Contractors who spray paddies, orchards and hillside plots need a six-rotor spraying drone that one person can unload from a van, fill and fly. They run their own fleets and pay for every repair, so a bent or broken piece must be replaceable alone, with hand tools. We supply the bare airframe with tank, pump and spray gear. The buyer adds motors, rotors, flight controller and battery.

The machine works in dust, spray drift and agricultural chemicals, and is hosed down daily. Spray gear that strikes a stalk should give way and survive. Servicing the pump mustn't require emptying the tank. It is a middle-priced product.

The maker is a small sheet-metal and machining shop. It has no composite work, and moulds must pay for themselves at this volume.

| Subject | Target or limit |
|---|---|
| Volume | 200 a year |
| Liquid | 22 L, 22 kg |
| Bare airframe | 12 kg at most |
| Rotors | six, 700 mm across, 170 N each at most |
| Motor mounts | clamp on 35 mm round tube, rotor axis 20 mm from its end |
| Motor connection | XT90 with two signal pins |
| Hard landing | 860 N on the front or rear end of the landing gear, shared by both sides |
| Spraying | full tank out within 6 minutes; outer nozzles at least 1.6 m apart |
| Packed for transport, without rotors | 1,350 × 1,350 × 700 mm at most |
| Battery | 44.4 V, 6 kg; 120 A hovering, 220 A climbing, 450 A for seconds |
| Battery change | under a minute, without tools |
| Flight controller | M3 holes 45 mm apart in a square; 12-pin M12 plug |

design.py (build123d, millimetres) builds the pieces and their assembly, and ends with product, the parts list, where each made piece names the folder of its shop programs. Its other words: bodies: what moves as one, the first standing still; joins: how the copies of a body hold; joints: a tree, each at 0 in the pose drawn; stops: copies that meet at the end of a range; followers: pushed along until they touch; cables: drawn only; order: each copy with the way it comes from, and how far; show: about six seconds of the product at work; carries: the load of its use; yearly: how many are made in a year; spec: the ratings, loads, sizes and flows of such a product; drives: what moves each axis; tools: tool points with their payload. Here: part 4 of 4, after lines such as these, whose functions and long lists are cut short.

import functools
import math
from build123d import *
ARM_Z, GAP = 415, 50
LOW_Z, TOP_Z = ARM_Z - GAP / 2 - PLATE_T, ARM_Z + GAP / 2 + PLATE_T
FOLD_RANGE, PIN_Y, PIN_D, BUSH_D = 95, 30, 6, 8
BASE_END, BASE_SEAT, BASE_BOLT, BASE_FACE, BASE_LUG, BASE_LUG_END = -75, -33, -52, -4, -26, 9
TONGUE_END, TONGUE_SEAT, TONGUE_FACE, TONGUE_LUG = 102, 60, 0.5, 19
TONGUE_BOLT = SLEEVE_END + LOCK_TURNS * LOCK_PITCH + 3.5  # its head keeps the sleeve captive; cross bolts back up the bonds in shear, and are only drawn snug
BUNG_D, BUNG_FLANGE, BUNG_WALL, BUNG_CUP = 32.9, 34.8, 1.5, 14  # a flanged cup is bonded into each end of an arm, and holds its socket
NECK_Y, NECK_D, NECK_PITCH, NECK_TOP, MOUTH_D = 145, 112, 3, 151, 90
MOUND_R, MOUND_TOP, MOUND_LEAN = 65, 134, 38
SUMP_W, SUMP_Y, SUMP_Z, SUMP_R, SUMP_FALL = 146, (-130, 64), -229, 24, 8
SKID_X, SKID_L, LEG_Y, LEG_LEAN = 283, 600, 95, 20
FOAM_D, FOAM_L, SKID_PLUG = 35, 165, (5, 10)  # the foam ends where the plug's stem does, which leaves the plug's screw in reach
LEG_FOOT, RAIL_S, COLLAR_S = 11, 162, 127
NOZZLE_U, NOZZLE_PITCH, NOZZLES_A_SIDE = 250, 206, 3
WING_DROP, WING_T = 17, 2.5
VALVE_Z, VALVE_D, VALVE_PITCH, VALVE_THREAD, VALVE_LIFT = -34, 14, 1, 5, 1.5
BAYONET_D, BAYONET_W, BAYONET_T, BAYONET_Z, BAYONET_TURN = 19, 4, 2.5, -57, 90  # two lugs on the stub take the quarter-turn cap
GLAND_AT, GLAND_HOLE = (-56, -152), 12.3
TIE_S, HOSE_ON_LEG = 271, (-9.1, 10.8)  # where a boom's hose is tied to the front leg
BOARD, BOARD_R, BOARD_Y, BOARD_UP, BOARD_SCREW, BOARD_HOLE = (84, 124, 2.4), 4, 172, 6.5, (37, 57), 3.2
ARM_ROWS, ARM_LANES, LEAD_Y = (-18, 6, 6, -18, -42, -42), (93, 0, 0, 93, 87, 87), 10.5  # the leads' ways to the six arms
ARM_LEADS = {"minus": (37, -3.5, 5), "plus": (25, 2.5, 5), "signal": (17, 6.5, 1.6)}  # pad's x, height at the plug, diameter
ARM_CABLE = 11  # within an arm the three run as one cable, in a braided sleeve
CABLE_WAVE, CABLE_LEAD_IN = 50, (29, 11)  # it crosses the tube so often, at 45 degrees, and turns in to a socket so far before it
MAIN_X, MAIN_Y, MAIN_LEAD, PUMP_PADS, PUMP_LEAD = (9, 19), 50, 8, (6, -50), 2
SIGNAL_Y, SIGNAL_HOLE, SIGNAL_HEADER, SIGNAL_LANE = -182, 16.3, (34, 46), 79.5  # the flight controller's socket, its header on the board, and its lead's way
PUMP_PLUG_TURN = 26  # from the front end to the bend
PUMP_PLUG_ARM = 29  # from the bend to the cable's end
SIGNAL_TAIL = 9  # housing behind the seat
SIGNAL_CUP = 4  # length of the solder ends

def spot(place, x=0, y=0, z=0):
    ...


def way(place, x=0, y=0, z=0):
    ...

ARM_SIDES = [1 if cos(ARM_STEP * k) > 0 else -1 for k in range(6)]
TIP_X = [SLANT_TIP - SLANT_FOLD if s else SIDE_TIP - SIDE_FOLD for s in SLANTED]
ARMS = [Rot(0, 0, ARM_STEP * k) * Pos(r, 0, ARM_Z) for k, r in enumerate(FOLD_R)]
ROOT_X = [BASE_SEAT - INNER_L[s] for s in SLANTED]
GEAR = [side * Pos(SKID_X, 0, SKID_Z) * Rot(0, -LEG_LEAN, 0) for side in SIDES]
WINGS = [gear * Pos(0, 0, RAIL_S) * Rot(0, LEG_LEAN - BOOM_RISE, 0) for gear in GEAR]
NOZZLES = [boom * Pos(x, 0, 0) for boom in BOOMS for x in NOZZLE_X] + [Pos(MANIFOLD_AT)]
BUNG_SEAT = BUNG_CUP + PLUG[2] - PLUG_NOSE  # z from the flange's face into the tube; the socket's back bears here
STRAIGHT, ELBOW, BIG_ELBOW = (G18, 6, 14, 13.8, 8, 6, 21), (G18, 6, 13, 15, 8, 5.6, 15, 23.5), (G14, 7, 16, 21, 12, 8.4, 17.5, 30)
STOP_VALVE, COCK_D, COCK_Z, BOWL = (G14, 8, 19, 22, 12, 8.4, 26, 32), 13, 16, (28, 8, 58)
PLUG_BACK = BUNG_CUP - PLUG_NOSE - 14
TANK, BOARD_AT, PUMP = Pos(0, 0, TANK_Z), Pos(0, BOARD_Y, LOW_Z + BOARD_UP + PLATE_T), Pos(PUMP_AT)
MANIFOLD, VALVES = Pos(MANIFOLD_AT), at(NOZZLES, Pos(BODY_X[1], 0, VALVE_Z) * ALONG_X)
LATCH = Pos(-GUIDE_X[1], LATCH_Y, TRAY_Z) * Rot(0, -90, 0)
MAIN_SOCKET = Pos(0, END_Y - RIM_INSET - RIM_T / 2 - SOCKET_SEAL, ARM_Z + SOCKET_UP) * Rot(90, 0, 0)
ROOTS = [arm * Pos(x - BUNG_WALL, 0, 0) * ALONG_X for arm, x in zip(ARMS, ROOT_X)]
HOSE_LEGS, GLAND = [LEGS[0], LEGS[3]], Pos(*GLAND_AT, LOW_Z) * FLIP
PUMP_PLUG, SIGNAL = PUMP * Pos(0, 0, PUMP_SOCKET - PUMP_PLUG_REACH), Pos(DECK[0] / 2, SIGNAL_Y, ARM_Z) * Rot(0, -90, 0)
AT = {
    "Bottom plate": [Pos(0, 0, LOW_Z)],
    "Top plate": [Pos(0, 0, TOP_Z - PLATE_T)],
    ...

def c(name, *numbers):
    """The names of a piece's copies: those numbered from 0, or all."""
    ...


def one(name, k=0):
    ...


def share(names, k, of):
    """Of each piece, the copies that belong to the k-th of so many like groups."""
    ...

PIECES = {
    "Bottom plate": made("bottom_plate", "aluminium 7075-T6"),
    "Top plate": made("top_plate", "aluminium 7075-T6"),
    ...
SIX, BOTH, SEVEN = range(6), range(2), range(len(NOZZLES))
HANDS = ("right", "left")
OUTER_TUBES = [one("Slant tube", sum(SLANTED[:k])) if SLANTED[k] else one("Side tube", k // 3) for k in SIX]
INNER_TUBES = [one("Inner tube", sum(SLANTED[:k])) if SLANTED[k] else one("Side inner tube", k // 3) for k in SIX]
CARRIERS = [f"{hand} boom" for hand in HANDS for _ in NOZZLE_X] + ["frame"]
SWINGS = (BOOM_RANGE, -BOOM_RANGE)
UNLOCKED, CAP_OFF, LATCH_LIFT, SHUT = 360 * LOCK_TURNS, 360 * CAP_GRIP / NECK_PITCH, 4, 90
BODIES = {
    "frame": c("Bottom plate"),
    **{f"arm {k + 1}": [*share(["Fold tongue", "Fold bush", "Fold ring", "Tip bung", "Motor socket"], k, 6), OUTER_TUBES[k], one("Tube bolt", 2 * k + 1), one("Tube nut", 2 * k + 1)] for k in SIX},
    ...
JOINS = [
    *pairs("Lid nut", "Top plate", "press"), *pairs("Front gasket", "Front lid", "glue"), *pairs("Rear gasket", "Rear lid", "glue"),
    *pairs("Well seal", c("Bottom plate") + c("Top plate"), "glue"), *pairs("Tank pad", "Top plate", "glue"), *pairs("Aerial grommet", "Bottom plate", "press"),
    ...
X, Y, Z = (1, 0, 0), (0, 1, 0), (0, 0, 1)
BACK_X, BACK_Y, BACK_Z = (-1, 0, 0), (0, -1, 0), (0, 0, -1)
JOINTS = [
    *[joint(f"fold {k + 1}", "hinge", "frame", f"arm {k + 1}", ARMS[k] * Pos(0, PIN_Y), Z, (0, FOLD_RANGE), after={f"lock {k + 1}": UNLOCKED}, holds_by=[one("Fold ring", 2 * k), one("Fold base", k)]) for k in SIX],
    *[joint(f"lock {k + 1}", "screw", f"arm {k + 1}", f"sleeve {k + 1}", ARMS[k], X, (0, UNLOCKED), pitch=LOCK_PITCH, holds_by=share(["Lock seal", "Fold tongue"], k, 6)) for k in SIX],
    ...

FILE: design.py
STOPS = [
    *[{"joint": f"fold {k + 1}", "at": end, "between": share(["Fold tongue", "Fold base"], k, 6)} for k in SIX for end in (0, FOLD_RANGE)],
    *[{"joint": f"lock {k + 1}", "at": end, "between": [one("Lock sleeve", k), other]} for k in SIX for end, other in ((0, one("Fold base", k)), (UNLOCKED, one("Tube bolt", 2 * k + 1)))],
    *[{"joint": f"{hand} boom fold", "at": end, "between": share(["Stop pin", "Boom plate"], k, 2)} for k, hand in enumerate(HANDS) for end in (0, SWINGS[k])],
    *[{"joint": f"valve {n + 1}", "at": end, "between": share(["Valve poppet", other], n, 7)} for n in SEVEN for end, other in ((0, "Nozzle body"), (VALVE_LIFT, "Valve case"))],
    {"joint": "battery slide", "at": 0, "between": c("Battery plate") + c("Tray guide", 0)},
]


def cable(d, finish, corners, bend=3.2):
    """Runs straight from corner to corner (body, point), and round each at so many diameters."""
    points = [Vector(p) for _, p in corners]
    ways = [(b - a).normalized() for a, b in zip(points, points[1:])]
    through = [(corners[0][0], points[0], ways[0])]
    for (body, _), point, before, after in zip(corners[1:], points[1:], ways, ways[1:]):
        back = bend * d * math.tan(math.radians(before.get_angle(after) / 2))
        through += [(body, point - before * back, before), (body, point + after * back, after)] if back > 0.5 else [(body, point, after)]
    through.append((corners[-1][0], points[-1], ways[-1]))
    return {"d": d, "finish": finish, "through": [[body, [round(v, 2) for v in point], [round(v, 3) for v in along]] for body, point, along in through]}


def fixed(*points):
    return [("frame", p) for p in points]


LEAD_COLOURS = {"plus": "red rubber", "minus": "black rubber", "signal": "white rubber"}
PAD_Z = spot(BOARD_AT, z=BOARD[2])[2]


def arm_lead(k, kind):
    """From the board, beside the sump, to the plug at the arm's root; it is soldered and coated with the board, on the bench."""
    pad, high, d = ARM_LEADS[kind]
    side, row, z = ARM_SIDES[k], BOARD_Y + ARM_ROWS[k], ARM_Z + high + 3
    plug, along = Vector(spot(ROOTS[k], -high, 0, PLUG_BACK)), Vector(way(ARMS[k], 1))
    bay = [(side * pad, row, PAD_Z), (side * pad, row, z)]
    if ARM_LANES[k]:
        bay += [(side * ARM_LANES[k], row, z), plug + along * ((side * ARM_LANES[k] - plug.X) / along.X)]
    else:
        bay.append(plug + along * ((row - plug.Y) / along.Y))
    return cable(d, LEAD_COLOURS[kind], fixed(*bay, plug))


def cable_waves(bolt, side, end):
    """An arm cable's corners from a cross bolt to a socket, which lies on that side of it."""
    count = int((side * (end - bolt) - CABLE_LEAD_IN[0] - 5) / CABLE_WAVE)
    waves = [(bolt + side * (10 + n * CABLE_WAVE + over * 2 * LEAD_Y), LEAD_Y * (-1) ** (n + over)) for n in range(count) for over in (0, 1)]
    return [*waves, (end - side * CABLE_LEAD_IN[0], waves[-1][1]), (end - side * CABLE_LEAD_IN[1], 0), (end, 0)]


def arm_cable(k):
    """From the root's socket past the cross bolts, on the hinge's side and in waves that give it slack for the fold, to the socket in the tip."""
    inner = [*cable_waves(BASE_BOLT, -1, ROOT_X[k] - BUNG_WALL + BUNG_SEAT)[::-1], (BASE_SEAT, LEAD_Y)]
    outer = [(TONGUE_SEAT, LEAD_Y), *cable_waves(TONGUE_BOLT, 1, TIP_X[k] - BUNG_SEAT)]
    return cable(ARM_CABLE, "black fabric", fixed(*[spot(ARMS[k], *p) for p in inner]) + [(f"arm {k + 1}", spot(ARMS[k], *p)) for p in outer], bend=3.1)


def battery_lead(x):
    y, (_, back, z) = BOARD_Y + MAIN_Y, spot(MAIN_SOCKET, z=16)
    return cable(MAIN_LEAD, LEAD_COLOURS["plus" if x > 0 else "minus"], fixed((x, back, z), (x, y, z), (x, y, PAD_Z)), bend=3.1)


def pump_lead(n, kind):
    """Up through the gland and back along the sump's left side; n counts -1, 0, 1 across the cores, whose common sheath is left off"""
    (x, y, z), step, high = spot(PUMP_PLUG, z=PUMP_PLUG_TURN + PUMP_PLUG_ARM - 12), 2.1 * n, PAD_Z + 7
    (gx, gy), lane, behind, pad = GLAND_AT, -ARM_LANES[-1] + step, SUMP_Y[1] + 7 - step, -n * PUMP_PADS[0]
    return cable(PUMP_LEAD, LEAD_COLOURS[kind], fixed((x + step, y, z), (x + step, y, z + 25), (gx + step, gy, LOW_Z - 35), (gx + step, gy, high), (gx + step - 6, gy + 6 + step, high + 2), (lane, SUMP_Y[0] + step, high),
                                                      (lane, behind, high), (-pad, behind, high), (-pad, BOARD_Y + PUMP_PADS[1], high), (-pad, BOARD_Y + PUMP_PADS[1], PAD_Z)))


def signal_lead():
    """Twelve cores from the middle of the board's header, over the arms' leads and beside the sump, to the socket on the deck."""
    x, y, high, end = SIGNAL_HEADER[0], BOARD_Y + SIGNAL_HEADER[1] - 14, ARM_Z + 17, spot(SIGNAL, z=-SIGNAL_TAIL - SIGNAL_CUP)
    return cable(5, "grey rubber", fixed((x, y, PAD_Z + 7), (x, y, high), (SIGNAL_LANE, y - 60, high), (SIGNAL_LANE, 0, high), (SIGNAL_LANE, *end[1:]), end))


def hose_end(name, k, sizes, out):
    """So far out from the mouth of a push-in fitting; the hose bottoms at -16."""
    return spot(AT[name][k], sizes[7] + out, 0, sizes[6]) if len(sizes) > 7 else spot(AT[name][k], z=sizes[6] + out)


def boom_hose(k):
    """From the manifold up under the frame, down along the front leg, and in a free bight under the bracket to the knuckle."""
    side, leg, start = (1, -1)[k], HOSE_LEGS[k], hose_end("Hose fitting", 2 - k, STRAIGHT, -16)
    under, tied = LOW_Z - 22, [spot(leg, HOSE_ON_LEG[0], side * HOSE_ON_LEG[1], TIE_S + along) for along in (29, -29)]
    frame = [start, (*start[:2], under), (side * 112, start[1] + 20, under), (side * 120, 30 - LEG_Y, under), *tied, spot(leg, -36, 28 * side, RAIL_S - 30), spot(WINGS[k], 45, -30 * side, -WING_DROP - 12)]
    return cable(8, "black plastic", fixed(*frame) + [(f"{HANDS[k]} boom", hose_end("Delivery elbow", k, ELBOW, out)) for out in (45, -16)])


def pump_hoses():
    drain, inlet = hose_end("Stop valve", 0, STOP_VALVE, -16), hose_end("Outlet filter", 0, BIG_ELBOW, -16)
    outlet, feed = hose_end("Delivery elbow", 2, ELBOW, -16), hose_end("Hose fitting", 0, STRAIGHT, -16)
    turn = outlet[0] - 46
    return [cable(12, "black plastic", fixed(drain, (inlet[0], *drain[1:]), inlet)),
            cable(8, "black plastic", fixed(outlet, (turn, *outlet[1:]), (turn, *feed[1:]), feed), bend=3.1)]


def put(name, along=Z, travel=60, *numbers, **more):
    """Steps that bring a piece's copies in along one of their own axes; those that come the same way share a step."""
    ways = {}
    for k in numbers or range(len(AT[name])):
        ways.setdefault(way(AT[name][k], *along), []).append(one(name, k))
    return [{"put": names, "from": direction, "travel": travel, **more} for direction, names in ways.items()]


def first(name, k=0):
    return [{"put": c(name, k)}]


def group(name, steps, direction=None, travel=60, **more):
    return [{"group": name, "steps": steps}, {"put": ["@" + name], **({"from": direction, "travel": travel} if direction else {}), **more}]


def of(name, k, count):
    """The numbers of the k-th of so many equal shares of a piece's copies."""
    n = len(AT[name]) // count
    return range(k * n, (k + 1) * n)

def arm_steps(k):
    out = way(ARMS[k], 1)
    return group(f"arm {k + 1}", [
        *first("Fold base", k),
        *group(f"tongue {k + 1}", first("Fold tongue", k) + put("Fold bush", Z, 30, *of("Fold bush", k, 6))
               + [{"put": c("Fold ring", 2 * k + n), "from": along, "travel": 10} for n, along in enumerate((Z, BACK_Z))], out),
        *put("Fold pin", Z, 60, k), *put("Fold nut", Z, 20, k),
        *group(f"sleeve {k + 1}", first("Lock sleeve", k) + put("Lock seal", Z, 10, k), out, 90),
        {"put": [INNER_TUBES[k]], "from": way(ARMS[k], -1), "travel": 50}, {"put": [OUTER_TUBES[k]], "from": out, "travel": 50},
        *put("Tube bolt", Z, 60, *of("Tube bolt", k, 6)), *put("Tube nut", Z, 20, *of("Tube nut", k, 6)),
        *group(f"root bung {k + 1}", first("Root bung", k) + put("Root socket", BACK_Z, 30, k), way(ARMS[k], -1)),
        *group(f"tip bung {k + 1}", first("Tip bung", k) + put("Motor socket", BACK_Z, 30, k), out),
    ], out, 130) + put("Key screw, thread lock", Z, 20, k) + put("Clamp screw, thread lock", Z, 40, *of("Clamp screw, thread lock", k, 6)) + [
        {"put": c("Arm plug", k), "path": [*([way(ARMS[k], -115)] if out[1] < 0 else [way(ARMS[k], -18), (-65 * ARM_SIDES[k], 0, 0)]), (0, 0, 50)]}]


def nozzle_steps(n):
    down = way(NOZZLES[n], *BACK_Z)
    return [
        *group(f"nozzle {n + 1}", [
            *first("Nozzle body", n), *put("Feed pin", Z, 30, n), *put("Nozzle seal", Z, 20, n),
            *group(f"valve {n + 1}", [{"put": share(["Valve case", "Valve knob", "Valve poppet"], n, 7)}, *put("Valve seal", BACK_Z, 15, n)], way(VALVES[n], *Z), 20),
            *put("Tip strainer", Z, 20, n),
            *group(f"nozzle cap {n + 1}", first("Nozzle cap", n) + put("Spray tip", BACK_Z, 30, n) + put("Tip gasket", Z, 20, n), down, 20, turn={"at": spot(NOZZLES[n]), "axis": down, "angle": BAYONET_TURN}),
        ], down, 30),
        *put("Nozzle saddle", BACK_Y, 30, n), *put("Nozzle screw, thread lock", Z, 30, *of("Nozzle screw, thread lock", n, 7)),
    ]


def gear_steps(k):
    down = way(GEAR[k], *BACK_Z)
    return [
        *group(f"rail {k + 1}", first("Rail", k) + put("Rail clamp", BACK_X, 30, *of("Rail clamp", k, 2))
               + put("Rail bolt", Z, 45, *of("Rail bolt", k, 2)) + put("Rail nut", Z, 20, *of("Rail nut", k, 2)), down, 200),
        *[{"put": share([name], k, 2), "from": down, "travel": 150} for name in ("Rail spacer", "Brace collar")],
        *group(f"skid {k + 1}", first("Skid", k) + put("Skid sleeve", Z, FOAM_L + 20, *of("Skid sleeve", k, 2)) + put("Skid plug", Z, 20, *of("Skid plug", k, 2))
               + put("Skid screw, thread lock", Z, 20, *of("Skid screw, thread lock", k, 2)), down, 30),
        *put("Tee half", Z, 30, *of("Tee half", k, 2)), *put("Tee bolt", Z, 45, *of("Tee bolt", k, 2)), *put("Tee nut", Z, 20, *of("Tee nut", k, 2)),
    ]


def boom_steps(k):
    up, down = way(WINGS[k], *Z), way(WINGS[k], *BACK_Z)
    tube_steps = first("Boom knuckle", k) + put("Stop pin", Z, 20, k) + put("Delivery elbow", Z, 20, k) + put("Boom", Z, 30, k) + put("Boom plug", Z, 20, k)
    return [
        *group(f"{HANDS[k]} bracket", [
            *first("Boom plate", k), *put("Pivot block", Z, 20, k), *put("Block screw, thread lock", Z, 20, *of("Block screw, thread lock", k, 2)),
            *put("Rail block", Y, 20, *of("Rail block", k, 2)), *put("Plate screw, thread lock", Z, 20, *of("Plate screw, thread lock", k, 2)), *put("Rail pin", Z, 25, *of("Rail pin", k, 2)),
            {"put": c("Friction washer", k), "from": down, "travel": 10},
            *group(f"{HANDS[k]} boom", tube_steps + [step for n in SEVEN if CARRIERS[n] == f"{HANDS[k]} boom" for step in nozzle_steps(n)], down, 30),
            *put("Thrust washer", Z, 10, k), *put("Disc spring", BACK_Z, 10, 2 * k), *put("Disc spring", Z, 10, 2 * k + 1), *put("Boom pivot", Z, 60, k), *put("Pivot nut", Z, 20, k),
            {"put": share(["Detent body", "Detent ball"], k, 2), "from": up, "travel": 25},
        ], path=[way(WINGS[k], z=-12), way(WINGS[k], x=200)]),
        *put("Rail saddle", BACK_Y, 30, *of("Rail saddle", k, 2)), *put("Saddle screw, thread lock", Z, 25, *of("Saddle screw, thread lock", k, 2)),
    ]


ORDER = [
    *first("Bottom plate"), *put("Board standoff", BACK_Z, 20), {"put": share(["Cable gland", "Gland seal", "Gland dome"], 0, 1), "from": BACK_Z, "travel": 20}, *put("Gland nut", BACK_Z, 20),
    *put("Aerial grommet", BACK_Z, 10), *put("Well seal", Z, 10, 0), *put("Power board", Z, 20), *put("Board screw, thread lock", Z, 20),
    *put("Pump hanger", BACK_Z, 20), *put("Hanger screw", Z, 20), *put("Hanger nut", Z, 20),
    *put("Front rim", Z, 20), *put("Side rim", Z, 60),
    *group("deck", [*first("Controller deck"), {"put": share(["Signal socket", "Signal insert", "Signal contacts"], 0, 1), "from": X, "travel": 20}, *put("Signal nut", Z, 20)], Z),
    *put("Deck screw, thread lock", Z, 40),
    *group("rear rim", first("Rear rim") + put("Socket gasket", Z, 20) + put("Battery socket", Z, 20) + put("Panel screw, thread lock", Z, 20), Z),
    *put("Root clamp"), *put("Foot screw, thread lock", Z, 20),
    *put("Spacer"), *group("top plate", first("Top plate") + put("Lid nut", Z, 10), Z, 20), *put("Crown screw, thread lock", Z, 15), *put("Frame bolt", Z, 75), *put("Arm seal", Z, 20),
    *put("Tray post", BACK_Z, 20), *put("Post screw, thread lock", Z, 70),
    *[{"put": c(name), "from": BACK_Z, "travel": 20} for name in ("Tray guide", "Tray tie")], *put("Tray bulkhead", BACK_Z, 150), *put("Guide screw, thread lock", Z, 35), *put("Frame nut", Z, 15),
    *[step for k in SIX for step in arm_steps(k)], *put("Key plug", BACK_Z, 10),
    *[step for end in ("Front", "Rear") for step in group(f"{end.lower()} lid", first(f"{end} lid") + put(f"{end} gasket", BACK_Z, 10), Z, 10)], *put("Lid screw, thread lock", Z, 15),
    {"put": c("Leg socket"), "from": BACK_Z, "travel": 20}, *put("Socket screw, thread lock", Z, 70),
    *put("Leg", BACK_Z, 40), *put("Leg bolt", Z, 45), *put("Leg nut", Z, 15),
    *gear_steps(0), *gear_steps(1), *put("Pinch screw, thread lock", Z, 25), *put("Brace", Y, 20), *put("Collar screw, thread lock", Z, 25),
    *group("manifold", first("Manifold") + put("Hose fitting", Z, 20) + nozzle_steps(SEVEN[-1]), BACK_Y), *put("Manifold screw, thread lock", Z, 20),
    *group("pump", [
        {"put": c("Pump case") + c("Pump rotor")}, *put("Outlet filter", Z, 20), *put("Delivery elbow", Z, 20, 2),
        *[{"put": share(["Mount plate", "Mount rubber"], k, 4), "from": BACK_Y, "travel": 20} for k in range(4)],
    ], path=[(0, 20, 0), (0, 0, -260)]), *put("Mount nut", Z, 15), {"put": share(["Pump plug", "Plug ring", "Plug pins"], 0, 1), "from": Z, "travel": 20},
    *put("Tank pad", Z, 10), *put("Well seal", Z, 10, 1),
    *group("tank", [
        *first("Tank"), *put("Filler neck", Z, 20), *put("Outlet spigot", Z, 20), {"put": c("Stop valve") + c("Stop lever"), "from": BACK_Z, "travel": 20},
        *[step for k in range(4) for step in group(f"foot {k + 1}", first("Tank foot", k) + put("Tank nut", Z, 15, k), BACK_Z, 10)],
    ], Z, 300),
    *put("Tank screw, thread lock", Z, 80), *put("Filler strainer", Z, 80),
    *group("cap", first("Filler cap") + put("Cap gasket", BACK_Z, 20) + put("Cap vent", Z, 15), Z, 30),
    *group("battery plate", first("Battery plate") + [{"put": c("Battery strap"), "in_place": "threaded"}], Y, 260),
    {"put": c("Latch body") + c("Latch pin"), "from": way(LATCH, *Z), "travel": 30},
    *boom_steps(0), *boom_steps(1), {"put": c("Hose tie"), "in_place": "tied"},
]


def spray_way(start, n):
    """From a hose's end to the n-th tip, through its anti-drip valve."""
    return {"of": "water", "bar": 3.5, "in": start, "out": spot(AT["Spray tip"][n], z=5), "open": {f"valve {n + 1}": VALVE_LIFT}, "shut": {f"valve {n + 1}": 0}, "bore": 1.5}


def every(name, count, value):
    return {f"{name} {k + 1}": value for k in range(count)}


product = {
    "name": "Six-arm folding crop-spraying drone, 22 L, bare airframe",
    "yearly": 200,
    "pieces": PIECES,
    "bodies": BODIES,
    "joins": JOINS,
    "joints": JOINTS,
    "stops": STOPS,
    "followers": [{"joint": f"{hand} detent", "between": share(["Detent ball", "Boom knuckle"], k, 2), "toward": -1} for k, hand in enumerate(HANDS)],
    "drives": [{"joint": "pump", "by": c("Pump case") + c("Pump rotor"), "rated": 0.15, "peak": 0.4, "speed": 18000}],
    "tools": [{"on": one("Tank"), "at": spot(TANK, z=30), "payload_kg": 22}],
    # Rails. Main: 44.4 V from the buyer's 12-cell pack; 120 A hovering, 220 A in a climb at 1.5 g, 450 A for seconds at full thrust;
    #   through the keyed anti-spark socket (250 A, 500 A for 10 s) and two 6 AWG leads a pole to the power board; pulling the pack's plug is the stop, and cuts every drive.
    #   Main and arm rails have no fuse, since a blown one would drop the aircraft: the pack must bring its own protection.
    # Arms: main rail, 20 A each hovering, 37 A climbing, 75 A at full thrust; by a 10 AWG pair and a screened pulse lead to an XT90 plug at the root,
    #   and on by a sleeved cable to the XT90 socket in the tip, for the buyer's motors and their controllers.
    #   One signal pin carries the pulse, the other the screen, which is the pulse's own return to the board's ground.
    # Pump: main rail through a 4 A fuse, 1.4 A (3.6 A peak), by a 20 AWG pair and a pulse lead through the gland and the M12 plug to the controller in the pump's case.
    # 5 V, 1.5 A, twice: two step-down converters, each behind its own 1 A fuse and surge clamp, and each on its own pair of contacts;
    #   either alone feeds the flight controller. The twelve-core lead also carries an eighteenth of the pack's voltage and the seven pulse lines.
    "cables": [
        *[battery_lead(side * x) for side in (1, -1) for x in MAIN_X], signal_lead(),
        *[arm_lead(k, kind) for k in SIX for kind in ARM_LEADS], *[arm_cable(k) for k in SIX],
        *[pump_lead(n - 1, kind) for n, kind in enumerate(ARM_LEADS)],
        *pump_hoses(), boom_hose(0), boom_hose(1),
    ],
    "order": ORDER,
    "show": [
        {"move": {"filler cap": CAP_OFF, "stop valve": SHUT}, "seconds": 0.6},
        {"move": {"filler cap": 0, "stop valve": 0}, "seconds": 0.6},
        {"move": {"pump": 360, **every("valve", 7, VALVE_LIFT)}, "seconds": 0.3},
        {"move": {"pump": 2160}, "seconds": 1.2, "steady": True},
        {"move": {**every("valve", 7, 0), **every("lock", 6, UNLOCKED)}, "seconds": 0.8},
        {"move": {**every("fold", 6, FOLD_RANGE), **{f"{hand} boom fold": swing for hand, swing in zip(HANDS, SWINGS)}}, "seconds": 1.5},
        {"move": {**every("fold", 6, 0), **{f"{hand} boom fold": 0 for hand in HANDS}}, "seconds": 1.2},
        {"move": every("lock", 6, 0), "seconds": 0.6},
    ],
    "carries": [{"on": c("Tank"), "newtons": 216}, {"on": c("Battery plate"), "newtons": 60}],
    "spec": {
        "size": [1873, 1412, 609],
        "grams": 10800,
        "volts": 44.4,
        "flows": [
            {"of": "water", "bar": 0.04, "in": spot(TANK, y=NECK_Y, z=MOUND_TOP), "out": hose_end("Stop valve", 0, STOP_VALVE, -8), "open": {"stop valve": 0}, "shut": {"stop valve": SHUT}, "bore": 6},
            *[spray_way(hose_end("Delivery elbow", k, ELBOW, -8), (k + 1) * NOZZLES_A_SIDE - 1) for k in BOTH],
            spray_way(hose_end("Hose fitting", 0, STRAIGHT, -8), SEVEN[-1]),
        ],
        "loads": [
            *[{"on": tube, "newtons": 170, "way": Z, "at": spot(ARMS[k], TIP_X[k] - 20)} for k, tube in enumerate(OUTER_TUBES[:2])],  # a rotor's full thrust
            {"on": one("Skid"), "newtons": 430, "way": Z, "at": spot(GEAR[0], y=20 - SKID_L / 2)},  # a laden landing at 2 g on the ends of both skids
        ],
    },
}
